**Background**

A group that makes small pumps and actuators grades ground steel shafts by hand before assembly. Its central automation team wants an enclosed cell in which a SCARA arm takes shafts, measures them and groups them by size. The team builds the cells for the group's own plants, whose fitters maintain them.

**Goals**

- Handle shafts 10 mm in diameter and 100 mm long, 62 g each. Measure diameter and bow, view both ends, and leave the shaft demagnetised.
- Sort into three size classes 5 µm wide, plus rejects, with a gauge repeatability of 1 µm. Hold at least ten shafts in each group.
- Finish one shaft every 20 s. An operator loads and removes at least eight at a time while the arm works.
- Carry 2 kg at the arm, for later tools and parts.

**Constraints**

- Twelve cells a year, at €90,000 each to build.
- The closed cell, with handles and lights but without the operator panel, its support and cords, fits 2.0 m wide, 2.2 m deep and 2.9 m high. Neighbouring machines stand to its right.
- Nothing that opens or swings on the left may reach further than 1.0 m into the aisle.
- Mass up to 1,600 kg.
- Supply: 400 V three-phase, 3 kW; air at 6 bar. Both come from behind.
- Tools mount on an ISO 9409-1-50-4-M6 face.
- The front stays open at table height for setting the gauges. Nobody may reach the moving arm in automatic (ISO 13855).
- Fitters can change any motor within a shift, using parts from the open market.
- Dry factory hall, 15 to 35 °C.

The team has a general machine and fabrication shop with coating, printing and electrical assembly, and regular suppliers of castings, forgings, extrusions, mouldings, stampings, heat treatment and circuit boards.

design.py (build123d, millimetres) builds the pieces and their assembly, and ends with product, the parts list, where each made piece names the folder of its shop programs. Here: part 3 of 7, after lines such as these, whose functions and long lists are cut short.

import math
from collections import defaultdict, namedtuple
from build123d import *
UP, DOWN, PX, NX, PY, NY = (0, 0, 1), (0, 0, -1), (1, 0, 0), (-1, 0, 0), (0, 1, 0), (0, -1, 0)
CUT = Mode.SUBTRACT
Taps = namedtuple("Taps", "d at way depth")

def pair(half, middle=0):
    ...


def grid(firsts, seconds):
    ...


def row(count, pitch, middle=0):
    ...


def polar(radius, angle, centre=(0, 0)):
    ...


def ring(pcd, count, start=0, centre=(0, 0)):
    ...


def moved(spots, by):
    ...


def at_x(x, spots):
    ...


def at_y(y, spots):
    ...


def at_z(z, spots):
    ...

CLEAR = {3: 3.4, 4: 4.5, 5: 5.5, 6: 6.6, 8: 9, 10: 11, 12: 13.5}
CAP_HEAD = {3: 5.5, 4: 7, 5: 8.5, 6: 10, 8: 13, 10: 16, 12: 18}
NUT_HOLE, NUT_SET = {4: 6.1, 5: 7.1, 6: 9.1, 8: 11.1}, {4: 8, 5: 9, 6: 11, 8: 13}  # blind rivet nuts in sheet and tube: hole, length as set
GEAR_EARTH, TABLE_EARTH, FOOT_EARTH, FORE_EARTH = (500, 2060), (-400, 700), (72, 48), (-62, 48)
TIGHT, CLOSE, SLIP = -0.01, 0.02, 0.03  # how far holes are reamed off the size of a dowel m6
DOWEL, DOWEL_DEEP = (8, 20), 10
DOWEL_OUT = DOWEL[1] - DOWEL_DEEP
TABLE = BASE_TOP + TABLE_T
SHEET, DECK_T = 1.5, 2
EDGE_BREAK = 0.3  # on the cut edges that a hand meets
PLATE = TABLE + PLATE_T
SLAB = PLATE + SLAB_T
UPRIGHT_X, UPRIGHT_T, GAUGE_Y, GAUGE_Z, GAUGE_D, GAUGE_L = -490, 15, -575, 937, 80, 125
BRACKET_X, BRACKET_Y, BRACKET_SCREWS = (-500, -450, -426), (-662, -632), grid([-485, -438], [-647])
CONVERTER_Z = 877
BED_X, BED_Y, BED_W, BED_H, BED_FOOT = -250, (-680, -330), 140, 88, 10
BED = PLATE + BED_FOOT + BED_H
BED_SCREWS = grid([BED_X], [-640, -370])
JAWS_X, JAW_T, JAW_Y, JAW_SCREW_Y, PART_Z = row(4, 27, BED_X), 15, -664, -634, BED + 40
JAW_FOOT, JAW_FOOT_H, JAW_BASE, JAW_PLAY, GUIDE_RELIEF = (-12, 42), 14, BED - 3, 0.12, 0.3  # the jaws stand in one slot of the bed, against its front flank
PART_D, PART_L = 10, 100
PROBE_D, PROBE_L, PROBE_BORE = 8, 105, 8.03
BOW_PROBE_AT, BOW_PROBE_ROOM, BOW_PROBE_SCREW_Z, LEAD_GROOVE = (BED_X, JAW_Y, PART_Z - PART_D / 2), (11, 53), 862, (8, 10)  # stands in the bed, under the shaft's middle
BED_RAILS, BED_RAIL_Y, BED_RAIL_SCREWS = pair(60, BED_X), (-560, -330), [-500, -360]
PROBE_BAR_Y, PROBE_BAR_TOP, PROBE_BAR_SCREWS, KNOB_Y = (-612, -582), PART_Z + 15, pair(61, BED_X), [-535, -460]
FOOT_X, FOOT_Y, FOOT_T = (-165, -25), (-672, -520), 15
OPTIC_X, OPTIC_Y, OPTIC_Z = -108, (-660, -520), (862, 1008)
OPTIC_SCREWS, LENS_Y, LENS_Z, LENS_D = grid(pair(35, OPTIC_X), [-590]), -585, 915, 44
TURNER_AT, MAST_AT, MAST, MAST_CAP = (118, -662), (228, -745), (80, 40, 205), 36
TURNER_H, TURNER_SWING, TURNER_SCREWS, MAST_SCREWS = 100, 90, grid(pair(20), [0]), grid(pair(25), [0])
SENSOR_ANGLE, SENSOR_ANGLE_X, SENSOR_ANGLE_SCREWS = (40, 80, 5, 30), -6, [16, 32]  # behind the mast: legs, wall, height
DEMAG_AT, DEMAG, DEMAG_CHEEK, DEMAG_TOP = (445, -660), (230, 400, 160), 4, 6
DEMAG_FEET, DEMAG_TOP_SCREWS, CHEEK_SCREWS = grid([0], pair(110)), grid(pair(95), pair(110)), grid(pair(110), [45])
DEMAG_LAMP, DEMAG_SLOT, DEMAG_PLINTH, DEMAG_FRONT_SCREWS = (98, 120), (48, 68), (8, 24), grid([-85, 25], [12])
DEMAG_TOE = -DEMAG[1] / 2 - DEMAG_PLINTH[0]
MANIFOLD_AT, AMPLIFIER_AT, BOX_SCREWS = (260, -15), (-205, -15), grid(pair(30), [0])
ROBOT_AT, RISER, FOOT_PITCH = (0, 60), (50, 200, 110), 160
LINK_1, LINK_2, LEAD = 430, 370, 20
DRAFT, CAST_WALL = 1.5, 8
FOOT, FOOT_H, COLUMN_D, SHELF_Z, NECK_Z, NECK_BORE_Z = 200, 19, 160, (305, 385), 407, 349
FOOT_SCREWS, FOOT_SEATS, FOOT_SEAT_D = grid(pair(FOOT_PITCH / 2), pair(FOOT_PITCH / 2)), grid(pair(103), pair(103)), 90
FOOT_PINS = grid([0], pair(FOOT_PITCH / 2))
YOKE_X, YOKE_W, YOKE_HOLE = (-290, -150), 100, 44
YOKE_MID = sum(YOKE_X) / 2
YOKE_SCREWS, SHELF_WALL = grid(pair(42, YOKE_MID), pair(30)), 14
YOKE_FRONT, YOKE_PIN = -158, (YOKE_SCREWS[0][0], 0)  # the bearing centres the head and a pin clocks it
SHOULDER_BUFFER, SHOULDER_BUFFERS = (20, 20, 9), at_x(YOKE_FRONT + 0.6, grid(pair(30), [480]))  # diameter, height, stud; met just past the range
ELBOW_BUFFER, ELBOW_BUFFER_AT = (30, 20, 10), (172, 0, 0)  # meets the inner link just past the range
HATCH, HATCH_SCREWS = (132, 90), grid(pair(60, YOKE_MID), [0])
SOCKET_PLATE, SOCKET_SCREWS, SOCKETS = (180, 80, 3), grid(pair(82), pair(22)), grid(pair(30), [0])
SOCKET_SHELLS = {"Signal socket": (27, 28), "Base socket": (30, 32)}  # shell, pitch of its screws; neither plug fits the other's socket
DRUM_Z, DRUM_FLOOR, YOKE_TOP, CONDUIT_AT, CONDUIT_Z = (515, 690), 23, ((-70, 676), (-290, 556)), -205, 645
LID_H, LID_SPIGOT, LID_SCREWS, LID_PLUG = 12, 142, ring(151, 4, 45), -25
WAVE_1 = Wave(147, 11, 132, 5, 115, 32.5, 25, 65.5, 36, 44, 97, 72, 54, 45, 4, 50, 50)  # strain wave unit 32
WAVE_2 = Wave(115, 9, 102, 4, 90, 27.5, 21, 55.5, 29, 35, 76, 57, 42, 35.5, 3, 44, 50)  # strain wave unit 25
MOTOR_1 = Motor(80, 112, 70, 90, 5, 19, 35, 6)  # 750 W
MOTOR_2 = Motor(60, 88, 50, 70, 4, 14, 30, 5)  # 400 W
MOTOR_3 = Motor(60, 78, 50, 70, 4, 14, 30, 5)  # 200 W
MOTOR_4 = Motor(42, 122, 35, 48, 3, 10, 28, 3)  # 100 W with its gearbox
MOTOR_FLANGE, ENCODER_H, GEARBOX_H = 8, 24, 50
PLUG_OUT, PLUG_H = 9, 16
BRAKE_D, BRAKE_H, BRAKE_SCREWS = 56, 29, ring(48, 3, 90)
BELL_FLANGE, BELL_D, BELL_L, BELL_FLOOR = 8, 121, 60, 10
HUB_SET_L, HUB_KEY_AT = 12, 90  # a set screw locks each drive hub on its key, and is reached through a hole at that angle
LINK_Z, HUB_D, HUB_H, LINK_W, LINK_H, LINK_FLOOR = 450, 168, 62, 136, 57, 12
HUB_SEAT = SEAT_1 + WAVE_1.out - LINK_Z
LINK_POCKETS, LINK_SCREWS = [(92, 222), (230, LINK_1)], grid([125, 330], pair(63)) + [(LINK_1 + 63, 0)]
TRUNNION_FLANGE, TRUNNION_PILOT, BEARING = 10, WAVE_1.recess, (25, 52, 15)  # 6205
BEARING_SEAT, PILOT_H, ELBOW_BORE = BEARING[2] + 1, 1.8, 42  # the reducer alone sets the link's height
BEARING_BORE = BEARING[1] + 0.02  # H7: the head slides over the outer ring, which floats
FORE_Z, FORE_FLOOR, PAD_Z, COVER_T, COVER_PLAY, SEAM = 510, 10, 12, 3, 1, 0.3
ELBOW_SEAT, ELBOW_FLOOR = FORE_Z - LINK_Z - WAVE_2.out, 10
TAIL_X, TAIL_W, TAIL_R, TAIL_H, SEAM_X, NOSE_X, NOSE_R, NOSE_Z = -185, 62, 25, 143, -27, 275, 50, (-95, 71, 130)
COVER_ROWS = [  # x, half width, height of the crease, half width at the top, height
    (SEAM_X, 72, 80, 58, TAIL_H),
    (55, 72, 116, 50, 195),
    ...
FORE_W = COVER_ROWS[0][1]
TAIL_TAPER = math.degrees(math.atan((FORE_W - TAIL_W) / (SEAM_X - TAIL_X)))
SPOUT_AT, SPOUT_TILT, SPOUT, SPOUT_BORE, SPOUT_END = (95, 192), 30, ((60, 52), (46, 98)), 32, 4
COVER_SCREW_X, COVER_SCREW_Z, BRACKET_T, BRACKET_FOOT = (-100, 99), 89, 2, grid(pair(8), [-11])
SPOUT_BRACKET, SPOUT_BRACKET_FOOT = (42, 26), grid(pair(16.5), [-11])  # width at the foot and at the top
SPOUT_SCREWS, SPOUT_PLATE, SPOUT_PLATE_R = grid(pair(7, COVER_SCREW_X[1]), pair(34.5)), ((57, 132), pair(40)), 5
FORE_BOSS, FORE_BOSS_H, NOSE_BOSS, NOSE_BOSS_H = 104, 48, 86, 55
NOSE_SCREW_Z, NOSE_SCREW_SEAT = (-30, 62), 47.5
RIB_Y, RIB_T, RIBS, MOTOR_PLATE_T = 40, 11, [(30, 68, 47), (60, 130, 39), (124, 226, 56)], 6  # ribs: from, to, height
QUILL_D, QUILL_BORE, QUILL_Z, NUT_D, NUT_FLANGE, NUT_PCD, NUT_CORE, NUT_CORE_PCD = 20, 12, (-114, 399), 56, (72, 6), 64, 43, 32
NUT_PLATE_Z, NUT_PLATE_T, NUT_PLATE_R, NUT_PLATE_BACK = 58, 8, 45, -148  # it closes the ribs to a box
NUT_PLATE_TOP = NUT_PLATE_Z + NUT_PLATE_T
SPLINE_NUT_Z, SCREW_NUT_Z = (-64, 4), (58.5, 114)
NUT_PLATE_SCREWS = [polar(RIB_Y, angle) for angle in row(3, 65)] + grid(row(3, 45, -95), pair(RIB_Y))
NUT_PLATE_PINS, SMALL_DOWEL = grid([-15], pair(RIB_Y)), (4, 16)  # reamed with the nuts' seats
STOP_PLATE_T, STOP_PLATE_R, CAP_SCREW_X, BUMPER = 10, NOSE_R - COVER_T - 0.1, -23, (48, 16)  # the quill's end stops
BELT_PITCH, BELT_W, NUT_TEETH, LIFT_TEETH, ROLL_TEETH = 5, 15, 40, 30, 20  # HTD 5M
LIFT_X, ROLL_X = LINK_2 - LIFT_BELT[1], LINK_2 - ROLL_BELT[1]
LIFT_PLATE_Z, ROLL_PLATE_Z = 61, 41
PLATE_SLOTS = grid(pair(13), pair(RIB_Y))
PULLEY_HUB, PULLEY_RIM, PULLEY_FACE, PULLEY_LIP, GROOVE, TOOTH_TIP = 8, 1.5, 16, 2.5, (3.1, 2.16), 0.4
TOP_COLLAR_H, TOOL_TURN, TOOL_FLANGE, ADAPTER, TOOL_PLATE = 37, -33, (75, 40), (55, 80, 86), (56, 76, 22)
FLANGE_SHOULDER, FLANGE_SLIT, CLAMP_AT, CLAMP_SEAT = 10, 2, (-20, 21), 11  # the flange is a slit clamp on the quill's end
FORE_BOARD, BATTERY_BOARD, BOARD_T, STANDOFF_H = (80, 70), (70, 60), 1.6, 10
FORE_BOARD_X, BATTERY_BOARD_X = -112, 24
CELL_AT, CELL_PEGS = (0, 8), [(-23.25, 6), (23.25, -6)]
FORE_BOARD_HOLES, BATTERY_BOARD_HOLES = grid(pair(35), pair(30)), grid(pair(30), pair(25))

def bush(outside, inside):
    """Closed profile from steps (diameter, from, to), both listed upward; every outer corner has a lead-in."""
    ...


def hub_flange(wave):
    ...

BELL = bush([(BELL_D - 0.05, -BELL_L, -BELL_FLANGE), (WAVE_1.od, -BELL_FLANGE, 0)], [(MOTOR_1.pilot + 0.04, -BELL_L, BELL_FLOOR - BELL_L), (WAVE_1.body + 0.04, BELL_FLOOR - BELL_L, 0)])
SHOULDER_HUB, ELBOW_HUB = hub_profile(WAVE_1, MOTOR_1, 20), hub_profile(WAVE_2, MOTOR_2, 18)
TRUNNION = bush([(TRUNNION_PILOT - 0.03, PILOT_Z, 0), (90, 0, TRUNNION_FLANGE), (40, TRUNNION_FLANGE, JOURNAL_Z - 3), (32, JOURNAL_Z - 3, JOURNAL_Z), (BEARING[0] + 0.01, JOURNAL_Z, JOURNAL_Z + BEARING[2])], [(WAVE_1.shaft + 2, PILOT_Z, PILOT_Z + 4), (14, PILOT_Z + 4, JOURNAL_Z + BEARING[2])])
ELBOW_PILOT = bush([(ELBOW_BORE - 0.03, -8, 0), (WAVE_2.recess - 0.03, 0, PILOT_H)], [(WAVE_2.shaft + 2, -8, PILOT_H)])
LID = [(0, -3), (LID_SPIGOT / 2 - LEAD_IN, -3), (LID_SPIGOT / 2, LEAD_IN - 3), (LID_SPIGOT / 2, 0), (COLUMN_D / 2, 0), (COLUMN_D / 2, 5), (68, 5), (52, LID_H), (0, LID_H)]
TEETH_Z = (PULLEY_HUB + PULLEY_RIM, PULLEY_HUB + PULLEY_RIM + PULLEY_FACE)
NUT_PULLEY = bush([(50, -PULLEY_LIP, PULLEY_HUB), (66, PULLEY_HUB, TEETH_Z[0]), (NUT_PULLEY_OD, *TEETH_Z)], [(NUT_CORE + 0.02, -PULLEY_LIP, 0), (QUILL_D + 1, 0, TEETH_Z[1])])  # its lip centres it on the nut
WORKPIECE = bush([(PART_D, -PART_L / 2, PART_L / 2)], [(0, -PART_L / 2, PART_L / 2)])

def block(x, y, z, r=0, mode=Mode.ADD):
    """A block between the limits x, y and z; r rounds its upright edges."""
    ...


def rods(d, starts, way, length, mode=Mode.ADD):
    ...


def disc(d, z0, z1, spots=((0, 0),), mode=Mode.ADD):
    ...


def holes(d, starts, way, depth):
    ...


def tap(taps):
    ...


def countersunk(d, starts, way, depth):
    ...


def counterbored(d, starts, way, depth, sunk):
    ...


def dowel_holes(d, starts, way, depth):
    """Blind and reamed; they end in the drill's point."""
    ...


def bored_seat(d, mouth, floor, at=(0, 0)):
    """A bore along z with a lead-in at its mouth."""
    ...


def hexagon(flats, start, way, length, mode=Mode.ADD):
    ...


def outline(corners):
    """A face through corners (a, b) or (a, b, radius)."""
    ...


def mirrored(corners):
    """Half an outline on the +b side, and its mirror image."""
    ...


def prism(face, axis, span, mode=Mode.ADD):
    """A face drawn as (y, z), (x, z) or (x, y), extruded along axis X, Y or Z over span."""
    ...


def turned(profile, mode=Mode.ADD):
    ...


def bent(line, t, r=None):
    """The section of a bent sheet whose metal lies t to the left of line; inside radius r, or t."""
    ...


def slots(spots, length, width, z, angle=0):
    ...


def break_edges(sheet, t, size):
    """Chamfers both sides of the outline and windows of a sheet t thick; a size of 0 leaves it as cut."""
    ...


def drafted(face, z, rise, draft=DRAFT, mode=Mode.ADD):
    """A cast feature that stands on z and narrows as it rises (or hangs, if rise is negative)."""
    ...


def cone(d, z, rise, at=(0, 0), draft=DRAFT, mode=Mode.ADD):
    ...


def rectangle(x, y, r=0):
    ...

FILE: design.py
REGULATOR_D, REGULATOR_L = 72, 80


def make_gauge_regulator():
    r = REGULATOR_D / 2
    with BuildPart() as regulator:
        turned([(0, -UPRIGHT_T), (10, -UPRIGHT_T), (10, 0), (22, 0), (22, 8), (r, 8, 2), (r, REGULATOR_L, 5), (0, REGULATOR_L)])
    return regulator.part


CONVERTER_SPOTS = grid([sum(BRACKET_Y) / 2], pair(16, CONVERTER_Z))


def make_converter_bracket():
    toe, heel, back = BRACKET_X
    with BuildPart() as bracket:
        prism(outline([(toe, SLAB), (back, SLAB), (back, SLAB + 100), (heel, SLAB + 100), (heel, SLAB + 16, 7), (toe, SLAB + 16)]), "Y", BRACKET_Y)
        holes(6, at_z(SLAB, BRACKET_SCREWS), UP, 16)
        holes(CLEAR[5], at_x(heel, CONVERTER_SPOTS), PX, back - heel)
    return bracket.part


CONVERTER_TAPS = [Taps(5, at_x(0, grid([0], pair(16))), PX, 12)]


def make_air_converter():
    with BuildPart() as converter:
        prism(rectangle(pair(18), pair(28), 4), "X", (0, 60))
        for z in pair(10):
            block((0, 60), (-18, -15), pair(2, z), mode=CUT)
        tap(CONVERTER_TAPS)
    return converter.part


def make_bed_foot(edge_break=EDGE_BREAK):
    with BuildPart() as foot:
        block((BED_X - 100, BED_X + 80), (BED_Y[0] - 26, BED_Y[1] + 20), (PLATE, PLATE + BED_FOOT), r=3)
        break_edges(foot, BED_FOOT, edge_break)
        holes(CLEAR[6], at_z(PLATE, BED_SCREWS), UP, BED_FOOT)
    return foot.part


BED_TOP_SCREWS = grid(JAWS_X, [JAW_SCREW_Y]) + grid(BED_RAILS, BED_RAIL_SCREWS) + grid(PROBE_BAR_SCREWS, [sum(PROBE_BAR_Y) / 2])
JAW_SLOT = (JAW_Y + JAW_FOOT[0], JAW_Y + JAW_FOOT[1] + JAW_PLAY)

def make_gauge_bed():
    under, (room, deep) = BED - BED_H, BOW_PROBE_ROOM
    with BuildPart() as bed:
        block(pair(BED_W / 2, BED_X), BED_Y, (under, BED))
        block(pair(BED_W, BED_X), JAW_SLOT, (JAW_BASE, BED), mode=CUT)
        holes(6, at_z(under, BED_SCREWS), UP, 18)
        holes(6, at_z(BED, BED_TOP_SCREWS), DOWN, 18)
        disc(PROBE_BORE, under, BED, [BOW_PROBE_AT[:2]], CUT)
        disc(room, under, under + deep, [BOW_PROBE_AT[:2]], CUT)
        block((BED_X, BED_X + BED_W), pair(LEAD_GROOVE[0] / 2, JAW_Y), (under, under + LEAD_GROOVE[1]), mode=CUT)
        holes(4, [(BED_X, BED_Y[0], BOW_PROBE_SCREW_Z)], PY, JAW_Y - BED_Y[0])
    return bed.part


def make_jaw(relief):
    """The shaft lies on a flat floor, and the probe presses it against the anvil opposite."""
    r, seat, (toe, heel) = PART_D / 2 + relief, PART_Z - JAW_BASE, JAW_FOOT
    foot = [(toe, 0), (heel, 0), (heel, JAW_FOOT_H), (16, JAW_FOOT_H, 5), (16, seat - 6)]
    nest = [(r + 4, seat - r + 3), (r + 1, seat - r + 3), (r - 2, seat - r, 3.2), (-r, seat - r, 3.2), (-r, seat + 8), (-r - 3, seat + 13), (toe, seat + 13)]
    with BuildPart() as jaw:
        prism(outline(foot + nest), "X", pair(JAW_T / 2))
        holes(CLEAR[6], [(0, JAW_SCREW_Y - JAW_Y, 0)], UP, JAW_FOOT_H)
    return jaw.part


def make_gauge_jaw():
    return make_jaw(0)


def make_guide_jaw():
    """Stands clear of the shaft, which bears on the two outer jaws only."""
    return make_jaw(GUIDE_RELIEF)


def make_workpiece():
    with BuildPart() as shaft:
        turned(WORKPIECE)
    return shaft.part


def make_probe_bar():
    top, middle = PROBE_BAR_TOP, sum(PROBE_BAR_Y) / 2
    with BuildPart() as bar:
        block(pair(BED_W / 2, BED_X), PROBE_BAR_Y, (BED, top))
        counterbored(6, at_z(top, grid(PROBE_BAR_SCREWS, [middle])), DOWN, top - BED, 19)
        holes(PROBE_BORE, at_y(PROBE_BAR_Y[0], grid(JAWS_X, [PART_Z])), PY, 30)
        holes(4, at_z(top, grid(JAWS_X, [middle])), DOWN, top - PART_Z)
    return bar.part


def make_probe():
    with BuildPart() as probe:
        turned([(0, 0), (1.5, 0, 1), (1.5, 8), (3, 10), (3, 30), (PROBE_D / 2, 30), (PROBE_D / 2, PROBE_L), (0, PROBE_L)])
    return probe.part


def make_bed_rail():
    with BuildPart() as rail:
        block(pair(10), BED_RAIL_Y, (0, 35))
        counterbored(6, at_z(35, grid([0], BED_RAIL_SCREWS)), DOWN, 35, 7)
        holes(6, at_x(10, grid(KNOB_Y, [20])), NX, 20)
    return rail.part


def make_knob():
    with BuildPart() as knob:
        turned([(0, -12), (3, -12), (3, 0), (8, 0), (8, 9), (19, 12, 2), (19, 24, 4), (0, 24)])
        disc(9, 9, 24, ring(43, 7), CUT)
    return knob.part


def make_optic_foot():
    with BuildPart() as foot:
        block(FOOT_X, FOOT_Y, (PLATE, PLATE + FOOT_T))
        holes(CLEAR[6], at_z(PLATE, OPTIC_SCREWS), UP, FOOT_T)
    return foot.part


OPTIC_KNOB = (OPTIC_X + 38, -630, 832)


def make_optic_block():
    with BuildPart() as stand:
        block(pair(54, OPTIC_X), (OPTIC_KNOB[1], -550), (PLATE + FOOT_T, OPTIC_Z[0]))
        holes(CLEAR[6], at_z(OPTIC_Z[0], OPTIC_SCREWS), DOWN, 70)
        holes(6, [OPTIC_KNOB], PY, 16)
    return stand.part


OPTIC_TAPS = [Taps(6, at_z(OPTIC_Z[0], OPTIC_SCREWS), UP, 18)]


def make_micrometer():
    with BuildPart() as body:
        block(pair(54, OPTIC_X), OPTIC_Y, OPTIC_Z, r=3)
        for d, x0, x1 in ((124, 54, 140), (100, 140, 160), (LENS_D, 160, 248)):
            rods(d, [(OPTIC_X + x0, LENS_Y, LENS_Z)], PX, x1 - x0)
        holes(24, [(TURNER_AT[0], LENS_Y - LENS_D / 2, LENS_Z)], PY, 6)  # the window that looks at the shaft's end
        holes(12, at_y(OPTIC_Y[0], grid(pair(28, OPTIC_X), [OPTIC_Z[0] + 20])), PY, 5)
        holes(16, [(OPTIC_X + 10, OPTIC_Y[0], OPTIC_Z[1] - 14)], PY, 3)
        tap(OPTIC_TAPS)
    return body.part


def make_micrometer_face():
    with BuildPart() as face:
        prism(rectangle(pair(53, OPTIC_X), (OPTIC_Z[0] + 32, OPTIC_Z[1] - 26), 2), "Y", (OPTIC_Y[0] - 3, OPTIC_Y[0]))
    return face.part


def base_taps(spots):
    return [Taps(8, at_z(0, spots), UP, 16)]


TURNER_TAPS = base_taps(TURNER_SCREWS)


def turner_rotor(play, mode=Mode.ADD):
    disc(40 + 2 * play, TURNER_H - 40 - play, TURNER_H - 20 + play, mode=mode)
    disc(16 + 2 * play, TURNER_H - 20, TURNER_H + 1, mode=mode)


def make_turner_drive():
    with BuildPart() as drive:
        block(pair(34), pair(30), (0, TURNER_H), r=8)
        turner_rotor(0.05, CUT)
        tap(TURNER_TAPS)
    return drive.part


def make_turner_head():
    """Two vees hold the shaft along x, level with the micrometer's window."""
    root = LENS_Z - TABLE - PART_D * math.sqrt(0.5)
    with BuildPart() as head:
        turner_rotor(0)
        disc(44, TURNER_H + 0.5, TURNER_H + 12)
        block(pair(22), pair(14), (TURNER_H + 12, root - 4), r=3)
        for x in pair(16):
            prism(outline([(-11, root - 4), (11, root - 4), (11, root + 9), (9, root + 9), (0, root), (-9, root + 9), (-11, root + 9)]), "X", pair(4, x))
    return head.part


JUNCTION_SPOT, SLIDE_SPOT = (-20, 92), grid([0], pair(22, 160))
MAST_WAY, MAST_WAY_D = (JUNCTION_SPOT[0], JUNCTION_SPOT[1] - 16), 14  # the leads reach the junction box through the mast
PART_SENSOR_AT = (SENSOR_ANGLE_X, TURNER_AT[1] - MAST_AT[1], LENS_Z - TABLE)  # in line with the shaft on the turner
SENSOR_ANGLE_SPOTS = grid([SENSOR_ANGLE_X + x for x in SENSOR_ANGLE_SCREWS], PART_SENSOR_AT[2:])


def make_reader_mast():
    x, y, top = MAST[0] / 2, MAST[1] / 2, MAST[2]
    with BuildPart() as mast:
        block(pair(x), pair(y), (0, top))
        holes(8, at_z(0, MAST_SCREWS), UP, 22)
        holes(6, at_z(top, MAST_SCREWS), DOWN, 16)
        holes(6, at_y(-y, [JUNCTION_SPOT]), PY, 14)
        holes(MAST_WAY_D, at_y(-y, [MAST_WAY]), PY, 2 * y)
        holes(5, at_y(y, SENSOR_ANGLE_SPOTS), NY, 14)
        holes(5, at_x(-x, SLIDE_SPOT), PX, 14)
    return mast.part


def make_sensor_angle():
    (short, long, wall, high), (x, _, z), y = SENSOR_ANGLE, PART_SENSOR_AT, MAST[1] / 2
    with BuildPart() as angle:
        block((x, x + short), (y, y + wall), pair(high / 2, z))
        block((x, x + wall), (y, y + long), pair(high / 2, z))
        holes(CLEAR[5], at_y(y, SENSOR_ANGLE_SPOTS), PY, wall)
        holes(6, [PART_SENSOR_AT], PX, wall)
    return angle.part


def make_mast_cap():
    with BuildPart() as cap:
        block(pair(MAST[0] / 2), pair(MAST[1] / 2), (0, MAST_CAP), r=3)
        block(pair(16), (-MAST[1] / 2 - 10, 8), (MAST_CAP - 22, MAST_CAP), r=7, mode=CUT)
        counterbored(6, at_z(MAST_CAP, MAST_SCREWS), DOWN, MAST_CAP, 20)
    return cap.part


def make_stud_sensor(size, thread, stud):
    with BuildPart() as sensor:
        block(pair(size[0] / 2), pair(size[1] / 2), (0, size[2]), r=3)
        disc(thread, -stud, 0)
        holes(0.4 * min(size[:2]), [(0, 0, size[2])], DOWN, 2)
    return sensor.part


def make_code_reader():
    with BuildPart() as reader:
        block((-62, 0), pair(20), (115, 205), r=4)
        block((-40, -34), pair(20), (115, 160), mode=CUT)
        counterbored(5, at_x(-62, SLIDE_SPOT), PX, 62, 40)
    return reader.part


DEMAG_TAPS = base_taps(DEMAG_FEET) + [Taps(6, at_z(DEMAG[2], DEMAG_TOP_SCREWS), DOWN, 14)] + [Taps(6, at_x(side * DEMAG[0] / 2, CHEEK_SCREWS), (-side, 0, 0), 14) for side in (-1, 1)]
DEMAG_TAPS += [Taps(5, at_y(DEMAG_TOE, DEMAG_FRONT_SCREWS), PY, 12)]


def make_demagnetiser():
    x, y = DEMAG[0] / 2, DEMAG[1] / 2
    with BuildPart() as unit:
        prism(outline([(-y, 0), (y, 0), (y, DEMAG[2]), (12 - y, DEMAG[2]), (-y, DEMAG[2] - 55)]), "X", pair(x))
        block(DEMAG_SLOT, (-y, 30 - y), (0, 100), mode=CUT)
        block((-x, DEMAG_SLOT[0]), (DEMAG_TOE, -y), (0, DEMAG_PLINTH[1]))
        holes(26, at_y(-y, [DEMAG_LAMP]), PY, 8)
        tap(DEMAG_TAPS)
    return unit.part


def make_demag_lens():
    with BuildPart() as lens:
        turned([(0, -8), (13, -8), (13, 0), (11, 0), (11, 8, 7), (0, 8)])
    return lens.part


def make_demag_cheek(edge_break=EDGE_BREAK):
    y, top = DEMAG[1] / 2 + 12, DEMAG[2] + DEMAG_TOP
    with BuildPart() as cheek:
        prism(outline([(-y, 0, 30), (y, 0, 5), (y, top, 5), (-y, top, 110)]), "X", (0, DEMAG_CHEEK))
        break_edges(cheek, DEMAG_CHEEK, edge_break)
        holes(CLEAR[6], at_x(0, CHEEK_SCREWS), PX, DEMAG_CHEEK)
    return cheek.part


def make_demag_top(edge_break=EDGE_BREAK):
    """The gripper holds the shaft just over this plate and draws it off sideways; the slots cool the coil."""
    with BuildPart() as top:
        block(pair(DEMAG[0] / 2 - 1), (12 - DEMAG[1] / 2, DEMAG[1] / 2), (0, DEMAG_TOP), r=4)
        break_edges(top, DEMAG_TOP, edge_break)
        slots([(0, 45)], 100, 12.5, (0, DEMAG_TOP))
        slots(grid(row(7, 24), [-70]), 170, 6.5, (0, DEMAG_TOP), 90)
        countersunk(6, at_z(DEMAG_TOP, DEMAG_TOP_SCREWS), DOWN, DEMAG_TOP)
    return top.part


def make_table_unit(size, sections):
    with BuildPart() as unit:
        block(pair(size[0] / 2), pair(size[1] / 2), (0, 0.6 * size[2]), r=3)
        for x in row(sections, size[0] / sections):
            block(pair(size[0] / sections / 2 - 1, x), pair(size[1] / 2 - 4), (0.6 * size[2], size[2]))
        tap(base_taps(BOX_SCREWS))
    return unit.part


# ---- Arm: base. Column and head are parted on y = 0.

def about_parting(side_view, half_width, draft=1.2):
    """A cast body that narrows to both sides of y = 0."""
    for way in (PY, NY):
        extrude(Plane.XZ * side_view, half_width, dir=way, taper=draft)


def make_riser():
    with BuildPart() as riser:
        block(pair(RISER[1] / 2), pair(RISER[0] / 2), (0, RISER[2]))
        holes(CLEAR[12], at_z(0, grid(pair(FOOT_PITCH / 2), [0])), UP, RISER[2])
        dowel_holes(DOWEL[0] + SLIP, [(0, 0, 0)], UP, DOWEL_OUT + 1)
        dowel_holes(DOWEL[0] + TIGHT, [(0, 0, RISER[2])], DOWN, DOWEL_DEEP)
    return riser.part


def foot_blank(low):
    with BuildPart() as foot:
        about_parting(rectangle(pair(FOOT / 2 + 1), (low, FOOT_H + 4)), FOOT / 2)
        block(pair(FOOT / 2 + 2), pair(FOOT / 2), (low - 1, FOOT_H + 5), r=16, mode=Mode.INTERSECT)
    return foot.part


def column_blank(stock=0):
    """The column's outside; stock stands on the faces that are machined."""
    with BuildPart() as blank:
        add(foot_blank(-3 - stock))
        turned([(0, 5), (COLUMN_D / 2 + 8, 5), (COLUMN_D / 2 + 8, FOOT_H), (COLUMN_D / 2, FOOT_H + 8, 10), (COLUMN_D / 2, NECK_Z + stock), (0, NECK_Z + 2 * stock)])
        about_parting(outline([(YOKE_X[0] - 1, SHELF_Z[0] - 0.5, 8), (0, SHELF_Z[0] - 0.5), (0, SHELF_Z[1] + 1.5 + stock), (YOKE_X[0] - 1, SHELF_Z[1] + 1.5 + stock)]), YOKE_W / 2)
    return blank.part


def column_core(beyond=10):
    """The room in column and shelf"""
    inner, low = COLUMN_D / 2 - CAST_WALL, SHELF_Z[0] + 12
    with BuildPart() as core:
        prism(outline([(YOKE_X[0] + 10, low, 4), (0, low), (0, NECK_BORE_Z - 4), (-82, NECK_BORE_Z - 4, 4), (-82, SHELF_Z[1] - SHELF_WALL, 4), (YOKE_X[0] + 10, SHELF_Z[1] - SHELF_WALL, 4)]), "Y", pair(YOKE_W / 2 - 10))
        fillet(core.edges().filter_by(lambda edge: abs(edge.center().Y) > 1), 2)
        turned([(0, -beyond), (inner, -beyond), (inner, NECK_BORE_Z - 14), (BELL_D / 2 - 3, NECK_BORE_Z + 6), (BELL_D / 2 - 3, NECK_Z + beyond), (0, NECK_Z + beyond)])
        block(pair(52, YOKE_MID), pair(38), (SHELF_Z[0], low + 1), r=6)
        block(pair(HATCH[0] / 2 + 1, YOKE_MID), pair(HATCH[1] / 2 + 1), (SHELF_Z[0] - beyond, SHELF_Z[0] + 2), r=7)
        disc(YOKE_HOLE, low + 1, SHELF_Z[1] + beyond, [(YOKE_MID, 0)])
    return core.part


def make_column():
    with BuildPart() as column:
        add(column_blank())
        add(column_core(), mode=CUT)
        block(pair(FOOT), pair(FOOT), (-10, 0), mode=CUT)
        turned([(WAVE_1.od / 2, SHELF_Z[1]), (2 * FOOT, SHELF_Z[1]), (2 * FOOT, NECK_Z), (WAVE_1.od / 2, NECK_Z)], CUT)
        bored_seat(BELL_D + 0.05, NECK_Z, NECK_BORE_Z)
        dowel_holes(DOWEL[0] + SLIP, at_z(0, FOOT_PINS), UP, DOWEL_OUT + 1)
        dowel_holes(DOWEL[0] + TIGHT, at_z(SHELF_Z[1], [YOKE_PIN]), DOWN, DOWEL_DEEP)
        holes(5, at_z(0, [FOOT_EARTH]), UP, 12)
        holes(CLEAR[12], at_z(0, FOOT_SCREWS), UP, 30)
        holes(FOOT_SEAT_D, at_z(FOOT_H, FOOT_SEATS), UP, 5)
        holes(WAVE_1.screw, at_z(NECK_Z, ring(WAVE_1.pcd, 12)), DOWN, 18)
        holes(4, at_z(0, SOCKET_SCREWS), UP, 10)
        holes(CLEAR[8], at_z(SHELF_Z[1], YOKE_SCREWS), DOWN, SHELF_WALL)
        holes(4, at_z(SHELF_Z[0] + 2, HATCH_SCREWS), UP, 10)
    return column.part


def make_hatch():
    with BuildPart() as hatch:
        block(pair(HATCH[0] / 2, YOKE_MID), pair(HATCH[1] / 2), (0, SHEET), r=6)
        holes(CLEAR[4], at_z(0, HATCH_SCREWS), UP, SHEET)
    return hatch.part


def socket_fixing(pitch):
    return grid(pair(pitch / 2), pair(pitch / 2))


def make_socket_plate():
    thick = SOCKET_PLATE[2]
    with BuildPart() as plate:
        block(pair(SOCKET_PLATE[0] / 2), pair(SOCKET_PLATE[1] / 2), (-thick, 0), r=6)
        holes(CLEAR[4], at_z(0, SOCKET_SCREWS), DOWN, thick)
        Hole(5.2)
        for at, (shell, pitch) in zip(SOCKETS, SOCKET_SHELLS.values()):
            holes(shell + 0.5, [(*at, 0)], DOWN, thick)
            holes(3, at_z(0, moved(socket_fixing(pitch), at)), DOWN, thick)
    return plate.part


def make_socket(shell, pitch):
    """A keyed circular connector with its plug"""
    r = shell / 2
    with BuildPart() as socket:
        block(pair(pitch / 2 + 4), pair(pitch / 2 + 4), (-3, 0), r=4)
        turned([(0, 16), (r, 16), (r, -12), (r + 2.5, -12), (r + 2.5, -36), (r - 3, -40), (r - 3, -62), (0, -62)])
        holes(CLEAR[3], at_z(0, socket_fixing(pitch)), DOWN, 3)
    return socket.part


def yoke_side(inset, foot):
    (front, high), (back, low) = YOKE_TOP
    slope = (high - low) / (front - back)
    top = low - inset * math.hypot(1, slope)
    under = DRUM_Z[0] + 7 + inset
    return outline([(back + inset, foot), (YOKE_FRONT - inset, foot), (YOKE_FRONT - inset, under, 8 + inset), (front + 20, under), (front + 20, top + slope * (front - back)), (front, top + slope * (front - back)), (back + inset, top + slope * inset, 20 - inset)])


def head_blank(stock=0):
    """Drum and yoke from outside; stock stands on the faces that are machined."""
    (low, top), r = DRUM_Z, COLUMN_D / 2 + 1
    with BuildPart() as blank:
        disc(COLUMN_D, low - 2 * stock, top + 2 * stock)
        if stock:  # draft on both ends
            prism(outline([(0, low - 2 * stock), (r, low - stock), (r, top + stock), (0, top + 2 * stock), (-r, top + stock), (-r, low - stock)]), "X", pair(r), Mode.INTERSECT)
        about_parting(yoke_side(-1, SHELF_Z[1] - 1.5 - stock), YOKE_W / 2)
        add(Pos(CONDUIT_AT, 0) * conduit_boss(stock))
    return blank.part


def conduit_boss(stock):
    with BuildPart() as boss:
        turned([(0, CONDUIT_Z - 65), (25, CONDUIT_Z - 65), (25, CONDUIT_Z + stock), (0, CONDUIT_Z + 1.5 * stock)])
    return boss.part


def head_core(beyond=10):
    """The room in drum and yoke"""
    inner, floor = COLUMN_D / 2 - CAST_WALL - 1, DRUM_Z[0] + 12
    with BuildPart() as core:
        prism(yoke_side(CAST_WALL, SHELF_Z[1] + 16), "Y", pair(YOKE_W / 2 - CAST_WALL))
        fillet(core.edges().filter_by(lambda edge: abs(edge.center().Y) > 1), 4)
        turned([(0, DRUM_Z[0] + DRUM_FLOOR), (38, DRUM_Z[0] + DRUM_FLOOR), (48, floor), (inner, floor, 4), (inner, DRUM_Z[1] - 25), (inner - 3, DRUM_Z[1] - 18), (inner - 3, DRUM_Z[1] + beyond), (0, DRUM_Z[1] + beyond)])
        disc(YOKE_HOLE, SHELF_Z[1] - beyond, SHELF_Z[1] + 20, [(YOKE_MID, 0)])
        disc(BEARING[1] - 8, DRUM_Z[0] - beyond, DRUM_Z[0] + DRUM_FLOOR + 1)
        disc(26, CONDUIT_Z - 80, CONDUIT_Z + beyond, [(CONDUIT_AT, 0)])
    return core.part


def make_head():
    with BuildPart() as head:
        add(head_blank())
        add(head_core(), mode=CUT)
        block((YOKE_X[0] - 10, YOKE_X[1] + 10), pair(YOKE_W), (SHELF_Z[1] - 10, SHELF_Z[1]), mode=CUT)
        bored_seat(BEARING_BORE, DRUM_Z[0], DRUM_Z[0] + BEARING_SEAT)
        bored_seat(LID_SPIGOT + 0.1, DRUM_Z[1], DRUM_Z[1] - 5)
        dowel_holes(DOWEL[0] + SLIP, at_z(SHELF_Z[1], [YOKE_PIN]), UP, DOWEL_OUT + 1)
        holes(6, SHOULDER_BUFFERS, NX, CAST_WALL + 2)
        holes(3, at_z(DRUM_Z[1], LID_SCREWS), DOWN, 9)
        holes(8, at_z(SHELF_Z[1], YOKE_SCREWS), UP, 16)
        holes(SPOUT_BORE, [(CONDUIT_AT, 0, CONDUIT_Z)], DOWN, 16)  # M32 x 1.5
    return head.part


BATTERY_BOARD_SPOTS = moved(BATTERY_BOARD_HOLES, (BATTERY_BOARD_X, 0))


def make_lid():
    with BuildPart() as lid:
        turned(LID)
        countersunk(3, at_z(5, LID_SCREWS), DOWN, 5)
        holes(20, [(LID_PLUG, 0, LID_H)], DOWN, LID_H + 3)  # M20 x 1.5
        holes(3, at_z(-3, BATTERY_BOARD_SPOTS), UP, 7.5)
    return lid.part


def make_lid_plug():
    with BuildPart() as plug:
        turned([(0, -12), (10, -12), (10, 0), (18, 0), (18, 9, 2), (0, 9)])
        hexagon(10, (0, 0, 9), DOWN, 6, CUT)
    return plug.part


def make_board(size, fixings, pegs=()):
    with BuildPart() as board:
        block(pair(size[0] / 2), pair(size[1] / 2), (0, BOARD_T))
        holes(3.2, at_z(0, fixings), UP, BOARD_T)
        if pegs:
            holes(2.65, at_z(0, pegs), UP, BOARD_T)
    return board.part


def make_battery_board():
    return make_board(BATTERY_BOARD, BATTERY_BOARD_HOLES, moved(CELL_PEGS, CELL_AT))


def make_forearm_board():
    return make_board(FORE_BOARD, FORE_BOARD_HOLES)


FITTING_L = 58


def make_conduit_fitting():
    with BuildPart() as fitting:
        turned([(12, -12), (SPOUT_BORE / 2, -12), (SPOUT_BORE / 2, 0), (19, 0), (19, 26), (17, 30), (17, FITTING_L), (14.2, FITTING_L), (14.2, 20), (12, 20)])
    return fitting.part


def make_ring_nut():
    with BuildPart() as nut:
        disc(39, 0, 6)
        Hole(SPOUT_BORE / 2)
        disc(3, 0, 6, ring(39, 4), CUT)
    return nut.part


# ---- Arm: drives

def input_end(wave):
    return wave.out + 1 - wave.length


def hub_spots(wave):
    return ring(wave.in_pcd, 6, 30)


def hub_set_z(wave):
    return input_end(wave) - hub_flange(wave) / 2


def output_taps(wave):
    return [Taps(wave.screw, at_z(wave.out, ring(wave.out_pcd, 12)), DOWN, 2 * wave.screw)]


def input_taps(wave):
    return [Taps(wave.in_screw, at_z(input_end(wave), hub_spots(wave)), UP, 2 * wave.in_screw)]


def make_reducer_housing(wave):
    with BuildPart() as housing:
        turned(bush([(wave.body, -wave.depth, 0), (wave.od, 0, wave.flange), (wave.body, wave.flange, wave.out - 1)], [(wave.shaft + 0.9, -wave.depth, -16.1), (wave.pcd / 2 + 10.5, -16.1, -5.9), (wave.shaft + 0.9, -5.9, 2), (wave.out_d + 0.9, 2, wave.out - 1)]))
        holes(CLEAR[wave.screw], at_z(0, ring(wave.pcd, 12)), UP, wave.flange)
    return housing.part


def make_reducer_output(wave):
    with BuildPart() as output:
        turned(bush([(wave.out_d, 2.3, wave.out)], [(wave.shaft + 0.9, 2.3, wave.out - 2), (wave.recess, wave.out - 2, wave.out)]))
        tap(output_taps(wave))
    return output.part


def make_reducer_input(wave):
    low, neck = input_end(wave), -wave.depth - 0.4
    with BuildPart() as shaft:
        turned(bush([(wave.in_d, low, neck), (wave.shaft, neck, -16), (wave.pcd / 2 + 10, -16, -6), (wave.shaft, -6, wave.out + 1)], [(wave.bore, low, wave.out + 1)]))
        tap(input_taps(wave))
    return shaft.part


def key_top(motor):
    return motor.shaft / 2 + 0.4 * motor.key


def make_drive_hub(profile, wave, motor):
    with BuildPart() as hub:
        turned(profile)
        block((0, key_top(motor) + 0.3), pair(motor.key / 2 + 0.01), pair(30), mode=CUT)  # keyway, DIN 6885
        holes(CLEAR[wave.in_screw], at_z(0, hub_spots(wave)), DOWN, hub_flange(wave))
        holes(wave.screw, [(0, 0, -hub_flange(wave) / 2)], PX, wave.in_d)
    return hub.part


def make_shoulder_hub():
    return make_drive_hub(SHOULDER_HUB, WAVE_1, MOTOR_1)


def make_elbow_hub():
    return make_drive_hub(ELBOW_HUB, WAVE_2, MOTOR_2)


def motor_spots(motor):
    return ring(motor.pcd, 4, 45)


def make_bell():
    with BuildPart() as bell:
        turned(BELL)
        holes(CLEAR[WAVE_1.screw], at_z(0, ring(WAVE_1.pcd, 12)), DOWN, BELL_FLANGE)
        holes(MOTOR_1.screw, at_z(-BELL_L, motor_spots(MOTOR_1)), UP, BELL_FLOOR)
        holes(CLEAR[WAVE_1.screw], [(0, 0, hub_set_z(WAVE_1))], polar(1, HUB_KEY_AT), BELL_D)
    return bell.part


BRAKE_TAPS = [Taps(3, at_z(-MOTOR_3.length, BRAKE_SCREWS), UP, 8)]
BRAKE_SHAFT = 8


def rotor_span(motor):
    return ENCODER_H + 6 - motor.length, -(GEARBOX_H + 6 if motor is MOTOR_4 else 14)


def motor_plug(motor, power):
    """Where the lead leaves the angled plug for power (1) or for the encoder (0), toward the motor's back."""
    return (0.3 * power - 0.15) * motor.square, (motor.square + PLUG_OUT) / 2, ENCODER_H * power + 4 - motor.length


def make_motor_case(motor):
    """The flange is z = 0, the shaft points up."""
    half, cut, back = motor.square / 2, motor.pcd / 2 - CAP_HEAD[motor.screw] / 2 - 0.5, -motor.length
    corner, (low, high) = min(cut * math.sqrt(2) - half, half - 1), rotor_span(motor)
    section = outline(mirrored([(half, corner), (corner, half), (-corner, half), (-half, corner)]))
    with BuildPart() as case:
        block(pair(half), pair(half), (-MOTOR_FLANGE, 0), r=0.1 * half)
        turned(bush([(motor.pilot, -3, 3)], [(0, -3, 3)]))
        prism(section, "Z", (back + ENCODER_H, -MOTOR_FLANGE))
        disc(2 * cut - 4, back, back + ENCODER_H)
        for x, _, z in (motor_plug(motor, 0), motor_plug(motor, 1)):
            block(pair(0.14 * motor.square, x), (half - 8, half + PLUG_OUT), (z, z + PLUG_H))
        holes(CLEAR[motor.screw], at_z(0, motor_spots(motor)), DOWN, MOTOR_FLANGE)
        disc(0.55 * motor.square + 1, low - 0.2, high + 0.2, mode=CUT)
        disc(motor.shaft + 0.1, high, 3, mode=CUT)
        if motor is MOTOR_3:
            disc(BRAKE_SHAFT + 0.1, back, low, mode=CUT)
            tap(BRAKE_TAPS)
    return case.part


def make_motor_rotor(motor):
    low, high = rotor_span(motor)
    with BuildPart() as rotor:
        disc(0.55 * motor.square, low, high)
        turned(bush([(motor.shaft, low + 1, motor.reach)], [(0, low + 1, motor.reach)]))
        block((0, key_top(motor)), pair(motor.key / 2), (8, motor.reach - 2))  # key, DIN 6885
        if motor is MOTOR_3:
            disc(BRAKE_SHAFT, -motor.length - 14, low)
            block((0, BRAKE_SHAFT / 2 + 0.8), pair(1), (-motor.length - 13, -motor.length - 1))
    return rotor.part


def make_brake_body():
    with BuildPart() as body:
        disc(BRAKE_D, 5.2, BRAKE_H)
        disc(5.5, 0, 6, BRAKE_SCREWS)
        Hole(7.5)
        holes(3.2, at_z(0, BRAKE_SCREWS), UP, BRAKE_H)
    return body.part


def make_brake_disc():
    with BuildPart() as rotor:
        disc(40, 0.1, 5.1)
        disc(14, 0.1, 10)
        Hole(BRAKE_SHAFT / 2 + 0.01)
        block((0, BRAKE_SHAFT / 2 + 1), pair(1.01), (0, 10), mode=CUT)
    return rotor.part


def make_bearing_ring(outside, inside):
    with BuildPart() as race:
        turned(bush([(outside, 0, BEARING[2])], [(inside, 0, BEARING[2])]))
    return race.part


def make_trunnion():
    with BuildPart() as trunnion:
        turned(TRUNNION)
        holes(CLEAR[WAVE_1.screw], at_z(0, ring(WAVE_1.out_pcd, 12)), UP, TRUNNION_FLANGE)
    return trunnion.part


def make_elbow_pilot():
    """Centres the reducer's output on the link."""
    with BuildPart() as pilot:
        turned(ELBOW_PILOT)
    return pilot.part


# ---- Inner link, parted on z = 0

LINK_BORE, HUB_SEAT_D, TRUNNION_SEAT_D, ELBOW_ROOM, ELBOW_SEAT_D = 154, 104, 96, WAVE_2.od + 6, WAVE_2.out_d + 2
LINK_ROOM, LINK_TOOLING = LINK_W / 2 - CAST_WALL - 2, grid([0], pair(66)) + grid([LINK_1], pair(48))  # holes that hold it on the mill


def link_blank(stock=0):
    """The link as cast; stock stands on the faces that are machined."""
    floor = HUB_SEAT + LINK_FLOOR
    with BuildPart() as blank:
        drafted(outline(mirrored([(0, LINK_W / 2), (LINK_1 + LINK_W / 2, LINK_W / 2, LINK_W / 2 - 0.5)])), 0, LINK_H)
        fillet(blank.edges().group_by(Axis.Z)[-1].filter_by(lambda edge: edge.center().X > 1), 5)
        for way in (1, -1):
            cone(HUB_D, 0, way * HUB_H)
        cone(LINK_BORE, -HUB_H, HUB_H + HUB_SEAT + 1, mode=CUT)
        cone(LINK_BORE - 4, HUB_H, floor - 1 - HUB_H, mode=CUT)
        fillet([edge for edge in blank.edges().filter_by(GeomType.CIRCLE) if HUB_SEAT < edge.arc_center.Z < floor and LINK_BORE / 2 - 5 < edge.radius < LINK_BORE / 2], 3)
        cone(HUB_SEAT_D, HUB_SEAT + 2, -2 - stock)
        cone(TRUNNION_SEAT_D, floor - 2, 2 + stock)
        cone(ELBOW_ROOM, LINK_H, ELBOW_SEAT - 1 - LINK_H, (LINK_1, 0), mode=CUT)
        fillet([edge for edge in blank.edges().filter_by(GeomType.CIRCLE) if abs(edge.center().Z - ELBOW_SEAT + 1) < 0.01], 2)
        cone(ELBOW_SEAT_D, ELBOW_SEAT - 2, 2 + stock, (LINK_1, 0))
    return blank.part


def link_opening():
    return outline(mirrored([(LINK_POCKETS[0][0] - 2, LINK_ROOM + 2, 10), (LINK_1 + LINK_ROOM + 2, LINK_ROOM + 2, LINK_ROOM + 1)]))


def link_core(stock=0):
    """The pockets under the link; the outer one follows the wall round the elbow"""
    under = ELBOW_SEAT - ELBOW_FLOOR
    with BuildSketch() as plan:
        add([rectangle(x, pair(LINK_ROOM), 10) for x in LINK_POCKETS])
        with Locations((LINK_1, 0)):
            Circle(LINK_W / 2, mode=CUT)
        fillet(plan.vertices().group_by(Axis.X)[-1], 6)
    with BuildPart() as core:
        for pocket in plan.faces():
            drafted(pocket, 0, LINK_H - CAST_WALL)
        cone(2 * LINK_ROOM, 0, under + 1, (LINK_1, 0))
        fillet(core.edges().filter_by(lambda edge: edge.bounding_box().min.Z > 1), 4)
        cone(ELBOW_SEAT_D, under + 2, -2 - stock, (LINK_1, 0), mode=CUT)
    return core.part


ELBOW_SPOTS = ring(WAVE_2.out_pcd, 12, centre=(LINK_1, 0))


def make_inner_link():
    with BuildPart() as link:
        add(link_blank())
        add(link_core(), mode=CUT)
        bored_seat(TRUNNION_PILOT, HUB_SEAT + LINK_FLOOR, HUB_SEAT)
        holes(CLEAR[6], at_z(LINK_H, LINK_TOOLING), DOWN, LINK_H + HUB_H)
        bored_seat(ELBOW_BORE, ELBOW_SEAT, 0, (LINK_1, 0))
        holes(CLEAR[WAVE_1.screw], at_z(HUB_SEAT, ring(WAVE_1.out_pcd, 12)), UP, LINK_FLOOR)
        holes(CLEAR[WAVE_2.screw], at_z(ELBOW_SEAT, ELBOW_SPOTS), DOWN, ELBOW_FLOOR)
        holes(4, at_z(0, LINK_SCREWS), UP, 10)
    return link.part


def make_link_cover():
    with BuildPart() as cover:
        prism(outline(mirrored([(LINK_POCKETS[0][0] - 4, LINK_W / 2 - 0.5, 4), (LINK_1 + LINK_W / 2 - 0.5, LINK_W / 2 - 0.5, LINK_W / 2 - 1)])), "Z", (-SHEET, 0))
        holes(CLEAR[4], at_z(0, LINK_SCREWS), DOWN, SHEET)
    return cover.part


# ---- Forearm: chassis, parted on z = 0

def tail_half(x):
    return FORE_W - (SEAM_X - x) * math.tan(math.radians(TAIL_TAPER))


def tail_plan(inset, front):
    """Half the tail's outline, from its rear to x = front."""
    return [(TAIL_X + inset, tail_half(TAIL_X + inset) - inset, TAIL_R - inset), (front, tail_half(front) - inset)]


def nose_plan(inset):
    return [(LINK_2 + NOSE_R - inset, NOSE_R - inset, NOSE_R - inset - 0.2)]

def bracket_places():
    """Two cover brackets and two spout brackets: x along the cover's wall, y outward from it."""
    tail, side = COVER_SCREW_X
    half = tail_half(tail) - COVER_T
    return [Pos(x, hand * y, PAD_Z) * Rot(0, 0, hand * turn + 90 - 90 * hand) for x, y, turn in ((tail, half, TAIL_TAPER), (side, FORE_W - COVER_T, 0)) for hand in (1, -1)]


BRACKET_FEET = [BRACKET_FOOT] * 2 + [SPOUT_BRACKET_FOOT] * 2
BRACKET_SPOTS = [tuple((place * Pos(*spot)).position)[:2] for place, foot in zip(bracket_places(), BRACKET_FEET) for spot in foot]
FORE_BOARD_SPOTS = moved(FORE_BOARD_HOLES, (FORE_BOARD_X, 0))
FORE_PADS = FORE_BOARD_SPOTS + BRACKET_SPOTS + [FORE_EARTH]
MOTOR_POSTS = [(moved(PLATE_SLOTS, (x, 0)), z) for x, z in ((ROLL_X, ROLL_PLATE_Z), (LIFT_X, LIFT_PLATE_Z))]
FORE_BORE_Z, NOSE_PAD = 32, 12


def round_nosed(back, r):
    """An outline from x = back to a half circle about the origin."""
    return outline(mirrored([(back, r, 3), (r, r, r)]))


def nose_wall(stock):
    """Both ribs run on round the quill, under the nut plate."""
    low, back = FORE_FLOOR - 1, NUT_PLATE_BACK - 4
    with BuildPart() as wall:
        drafted(round_nosed(back, RIB_Y + RIB_T / 2), low, NUT_PLATE_Z + stock - low)
        drafted(round_nosed(back - 10, RIB_Y - RIB_T / 2 + (NUT_PLATE_TOP - low) * math.tan(math.radians(DRAFT))), NUT_PLATE_TOP, low - NUT_PLATE_TOP - 1, mode=CUT)
    return Pos(LINK_2, 0) * wall.part


def chassis_blank(stock=0):
    """The forearm's chassis as cast; stock stands on the faces that are machined"""
    inset = COVER_T + COVER_PLAY
    with BuildPart() as blank:
        drafted(outline(mirrored(tail_plan(inset, SEAM_X) + [(x, half - inset) for x, half, *_ in (COVER_ROWS[2], COVER_ROWS[-1])] + nose_plan(inset))), 0, FORE_FLOOR, draft=2)
        cone(WAVE_2.od + 2, 0, 20)
        if stock:
            cone(WAVE_2.od + 2, 0, -stock)
        cone(FORE_BOSS, 0, FORE_BOSS_H + stock)
        cone(NOSE_BOSS, 0, -NOSE_BOSS_H - stock, (LINK_2, 0))
        for y in pair(RIB_Y):
            for x0, x1, high in RIBS:
                drafted(rectangle((x0, x1), pair(RIB_T / 2, y), 2), FORE_FLOOR - 1, high - FORE_FLOOR + 1)
        add(nose_wall(stock))
        for spots, z in MOTOR_POSTS:
            for spot in spots:
                cone(16, FORE_FLOOR - 1, z + stock - FORE_FLOOR + 1, spot)
        for spot in FORE_PADS:
            cone(10.5, FORE_FLOOR - 1, PAD_Z + stock - FORE_FLOOR + 1, spot)
        cone(NUT_D - 5, -NOSE_BOSS_H - stock, NOSE_BOSS_H + stock, (LINK_2, 0), mode=CUT)
    return blank.part


def chassis_core(stock):
    with BuildPart() as core:
        cone(WAVE_2.body - 5, -stock - 1, FORE_BORE_Z + 1)
        fillet(core.edges().sort_by(Axis.Z)[-1], 3)
    return core.part


def make_forearm_chassis():
    with BuildPart() as chassis:
        add(chassis_blank())
        bored_seat(WAVE_2.body + 0.04, 0, FORE_BORE_Z)
        bored_seat(MOTOR_2.pilot + 0.04, FORE_BOSS_H, FORE_BORE_Z)
        bored_seat(NUT_D + 0.04, -NOSE_BOSS_H, FORE_FLOOR, (LINK_2, 0))
        holes(WAVE_2.screw, at_z(0, ring(WAVE_2.pcd, 12)), UP, 13)
        holes(MOTOR_2.screw, at_z(FORE_BOSS_H, motor_spots(MOTOR_2)), DOWN, FORE_BOSS_H - FORE_BORE_Z)
        holes(CLEAR[WAVE_2.screw], [(0, 0, -hub_set_z(WAVE_2))], polar(1, -HUB_KEY_AT), FORE_BOSS)
        holes(4, at_z(-NOSE_BOSS_H, ring(NUT_PCD, 6, centre=(LINK_2, 0))), UP, 12)
        for spots, z in MOTOR_POSTS:
            holes(5, at_z(z, spots), DOWN, 12)
        holes(4, at_z(NUT_PLATE_Z, moved(NUT_PLATE_SCREWS, (LINK_2, 0))), DOWN, 10)
        dowel_holes(SMALL_DOWEL[0] + TIGHT, at_z(NUT_PLATE_Z, moved(NUT_PLATE_PINS, (LINK_2, 0))), DOWN, SMALL_DOWEL[1] - NUT_PLATE_T)
        holes(8, [ELBOW_BUFFER_AT], UP, FORE_FLOOR)
        holes(4, at_z(PAD_Z, BRACKET_SPOTS), DOWN, PAD_Z)
        holes(3, at_z(PAD_Z, FORE_BOARD_SPOTS), DOWN, PAD_Z)
        holes(5, at_z(PAD_Z, [FORE_EARTH]), DOWN, PAD_Z)
        for side in (1, -1):
            holes(4, [(LINK_2, side * NOSE_BOSS / 2, NOSE_SCREW_Z[0])], (0, -side, 0), 9)
    return chassis.part


def make_cover_bracket():
    top = COVER_SCREW_Z - PAD_Z
    with BuildPart() as bracket:
        prism(bent([(-16.5, 0), (0, 0), (0, top + 10)], BRACKET_T), "X", pair(14))
        holes(CLEAR[4], at_z(0, BRACKET_FOOT), UP, BRACKET_T)
        holes(NUT_HOLE[4], [(0, 0, top)], NY, BRACKET_T)
    return bracket.part


SPOUT_NUTS = at_z(SPOUT_AT[1] - PAD_Z, moved(SPOUT_SCREWS[1::2], (-COVER_SCREW_X[1], COVER_T - FORE_W)))


def make_spout_bracket():
    """Leads the conduit's pull from the spout into the chassis, and holds the hood"""
    (wide, narrow), (_, y, top), screw = SPOUT_BRACKET, SPOUT_NUTS[0], COVER_SCREW_Z - PAD_Z
    with BuildPart() as bracket:
        prism(bent([(-16.5, 0), (0, 0), (0, screw + 17), (y + 10.5, top), (y - 6, top)], BRACKET_T), "X", pair(wide / 2))
        for side in (1, -1):  # the driver passes here to the foot's screws
            prism(outline([(side * wide / 2, screw - 20), (side * narrow / 2, screw + 5), (side * narrow / 2, top), (side * wide / 2, top)]), "Y", pair(FORE_W), CUT)
        holes(CLEAR[4], at_z(0, SPOUT_BRACKET_FOOT), UP, BRACKET_T)
        holes(NUT_HOLE[4], [(0, 0, screw)], NY, BRACKET_T)
        holes(NUT_HOLE[4], SPOUT_NUTS, DOWN, BRACKET_T)
    return bracket.part


def make_motor_plate(motor):
    """Slotted to tension the belt"""
    with BuildPart() as plate:
        block(pair(motor.square / 2 + 2), pair(RIB_Y + 8), (0, MOTOR_PLATE_T), r=4)
        disc(motor.pilot + 0.2, 0, MOTOR_PLATE_T, mode=CUT)
        holes(motor.screw, at_z(0, motor_spots(motor)), UP, MOTOR_PLATE_T)
        slots(PLATE_SLOTS, CLEAR[5] + 5, CLEAR[5], (0, MOTOR_PLATE_T))
    return plate.part


def make_lift_plate():
    return make_motor_plate(MOTOR_3)


def make_roll_plate():
    return make_motor_plate(MOTOR_4)


# ---- Belt drives. A belt starts at its motor's pulley and runs along x to the nut's.

def pitch_radius(teeth):
    return teeth * BELT_PITCH / (2 * math.pi)


def belt_lean(teeth, belt):
    return math.asin((pitch_radius(teeth) - pitch_radius(NUT_TEETH)) / belt[1])


def on_belt(teeth, belt, along, out):
    """The point so far along the pitch line, clockwise from the top of the motor's pulley, and so far outside it."""
    lean, centres = belt_lean(teeth, belt), belt[1]
    run = centres * math.cos(lean)
    for x, r, start, wrap in ((0, pitch_radius(teeth), math.pi / 2 - lean, 0), (centres, pitch_radius(NUT_TEETH), math.pi / 2 - lean, math.pi - 2 * lean), (0, pitch_radius(teeth), lean - math.pi / 2, 2 * math.pi)):
        angle = start - min(along / r, wrap)
        along = max(along - r * wrap, 0)
        if along < run:
            return x + (r + out) * math.cos(angle) + along * math.sin(angle), (r + out) * math.sin(angle) - along * math.cos(angle)
        along -= run


def make_belt(teeth, belt):
    flank = [(0.58, -2.5), (1.07, -2.15), (1.42, -1.55), (1.52, -0.55)]
    tooth = [(-along, out) for along, out in flank[::-1]] + flank
    near, far = pitch_radius(teeth) + 1.17, pitch_radius(NUT_TEETH) + 1.17
    side = math.degrees(math.pi / 2 - belt_lean(teeth, belt))
    with BuildPart() as band:
        with BuildSketch(Plane.XY.offset(-BELT_W / 2)) as loop:
            with BuildLine():
                small = CenterArc((0, 0), near, side, 360 - 2 * side)
                large = CenterArc((belt[1], 0), far, -side, 2 * side)
                Line(small @ 1, large @ 0)
                Line(large @ 1, small @ 0)
            make_face()
            add(outline([on_belt(teeth, belt, (k + 0.5) * BELT_PITCH + along, out) for k in range(belt[0]) for along, out in tooth]), mode=CUT)
        extrude(loop.sketch, BELT_W)
    return band.part


def groove_angle(teeth, belt, nut):
    """Where a tooth of the belt lies on the motor's pulley, or on the nut's."""
    x, y = on_belt(teeth, belt, (belt[0] // 2 - 4.5 if nut else belt[0] - 2.5) * BELT_PITCH, 0)
    return math.degrees(math.atan2(y, x - nut * belt[1]))


def grooves(teeth, z):
    (width, deep), land = GROOVE, pitch_radius(teeth) - 0.57
    half, mouth = width / 2, width / 2 + TOOTH_TIP
    with BuildSketch() as cuts:
        with PolarLocations(0, teeth):
            add(outline(mirrored([(land - deep, half, half), (land, half, TOOTH_TIP), (land, mouth), (land + 1, mouth)])))
    prism(cuts.sketch, "Z", z, CUT)


def make_nut_pulley():
    with BuildPart() as pulley:
        turned(NUT_PULLEY)
        grooves(NUT_TEETH, TEETH_Z)
        counterbored(4, at_z(TEETH_Z[1], ring(NUT_CORE_PCD, 6)), DOWN, TEETH_Z[1], 4.5)
    return pulley.part


PULLEY_SET_L = 6


def pulley_taps(motor):
    return [Taps(4, [(key_top(motor), 0, PULLEY_HUB / 2)], PX, PULLEY_SET_L + 1)]


def make_motor_pulley(teeth, motor):
    r, top = pitch_radius(teeth) - 0.57, TEETH_Z[1] + 1
    with BuildPart() as pulley:
        disc(2 * (key_top(motor) + PULLEY_SET_L + 1), 0, PULLEY_HUB)
        disc(2 * r, PULLEY_HUB, top)
        grooves(teeth, (TEETH_Z[0], top))
        for z in (PULLEY_HUB, top):
            disc(2 * r + 4.5, z, z + PULLEY_RIM)
        Hole(motor.shaft / 2 + 0.01)
        block((0, key_top(motor) + 0.2), pair(motor.key / 2 + 0.01), (0, top + PULLEY_RIM), mode=CUT)
        holes(4, [(0, 0, PULLEY_HUB / 2)], PX, r)
    return pulley.part


# ---- Quill: a ball screw spline. Heights are the forearm's.

SPLINE_GROOVES = grid([0], pair(QUILL_D / 2))
COLLAR_Z, ADAPTER_Z = QUILL_Z[1] - TOP_COLLAR_H, QUILL_Z[0] - FLANGE_SHOULDER
COLLAR_SCREW_Z, BUMPERS_Z = 13, [COLLAR_Z - BUMPER[1], ADAPTER_Z + TOOL_FLANGE[1]]
LIFT_RANGE = [NOSE_Z[2] - BUMPERS_Z[0], SPLINE_NUT_Z[0] - BUMPERS_Z[1] - BUMPER[1]]  # from bumper to bumper; the controller uses 200 of it
QUILL_FLATS = [(-1, ADAPTER_Z + CLAMP_AT[1]), *grid(pair(1), [COLLAR_Z + COLLAR_SCREW_Z])]  # side, height
SPLINE_NUT_TAPS = [Taps(4, at_z(SPLINE_NUT_Z[1], ring(NUT_CORE_PCD, 6)), DOWN, 12)]
SCREW_NUT_TAPS = [Taps(4, at_z(SCREW_NUT_Z[0], ring(NUT_CORE_PCD, 6)), UP, 12)]
QUILL_TAPS = [Taps(QUILL_BORE, [(0, 0, QUILL_Z[1])], DOWN, 14)]


def make_quill():
    with BuildPart() as quill:
        turned(bush([(QUILL_D, *QUILL_Z)], [(QUILL_BORE, *QUILL_Z)]))
        disc(3, *QUILL_Z, SPLINE_GROOVES, CUT)
        for side, z in QUILL_FLATS:  # for the set screws
            block((side * (QUILL_D / 2 - 1), side * QUILL_D), pair(QUILL_D), pair(3.2, z), mode=CUT)
    return quill.part


def race_span(span):
    return pair(8, sum(span) / 2)


def make_nut_ring(span, flange_z):
    """The fixed ring of a nut's bearing"""
    low, high = race_span(span)
    with BuildPart() as outer:
        turned(bush([(NUT_D, span[0] + 3, span[1] - 4)], [(0, span[0] + 3, span[1] - 4)]))
        disc(NUT_FLANGE[0], flange_z, flange_z + NUT_FLANGE[1])
        disc(NUT_CORE + 0.1, *span, mode=CUT)
        disc(NUT_CORE + 6.1, low - 0.05, high + 0.05, mode=CUT)
        holes(CLEAR[4], at_z(flange_z, ring(NUT_PCD, 6)), UP, NUT_FLANGE[1])
    return outer.part


def make_quill_nut(span, taps, splined):
    with BuildPart() as nut:
        turned(bush([(NUT_CORE, *span)], [(0, *span)]))
        disc(NUT_CORE + 6, *race_span(span))
        disc(QUILL_D + 0.06, *span, mode=CUT)
        if splined:
            disc(2.9, *span, SPLINE_GROOVES)
        tap(taps)
    return nut.part


def make_bumper():
    with BuildPart() as bumper:  # stretched 0.4 over the quill
        turned(bush([(BUMPER[0], 0, BUMPER[1])], [(QUILL_D - 0.4, 0, BUMPER[1])]))
    return bumper.part
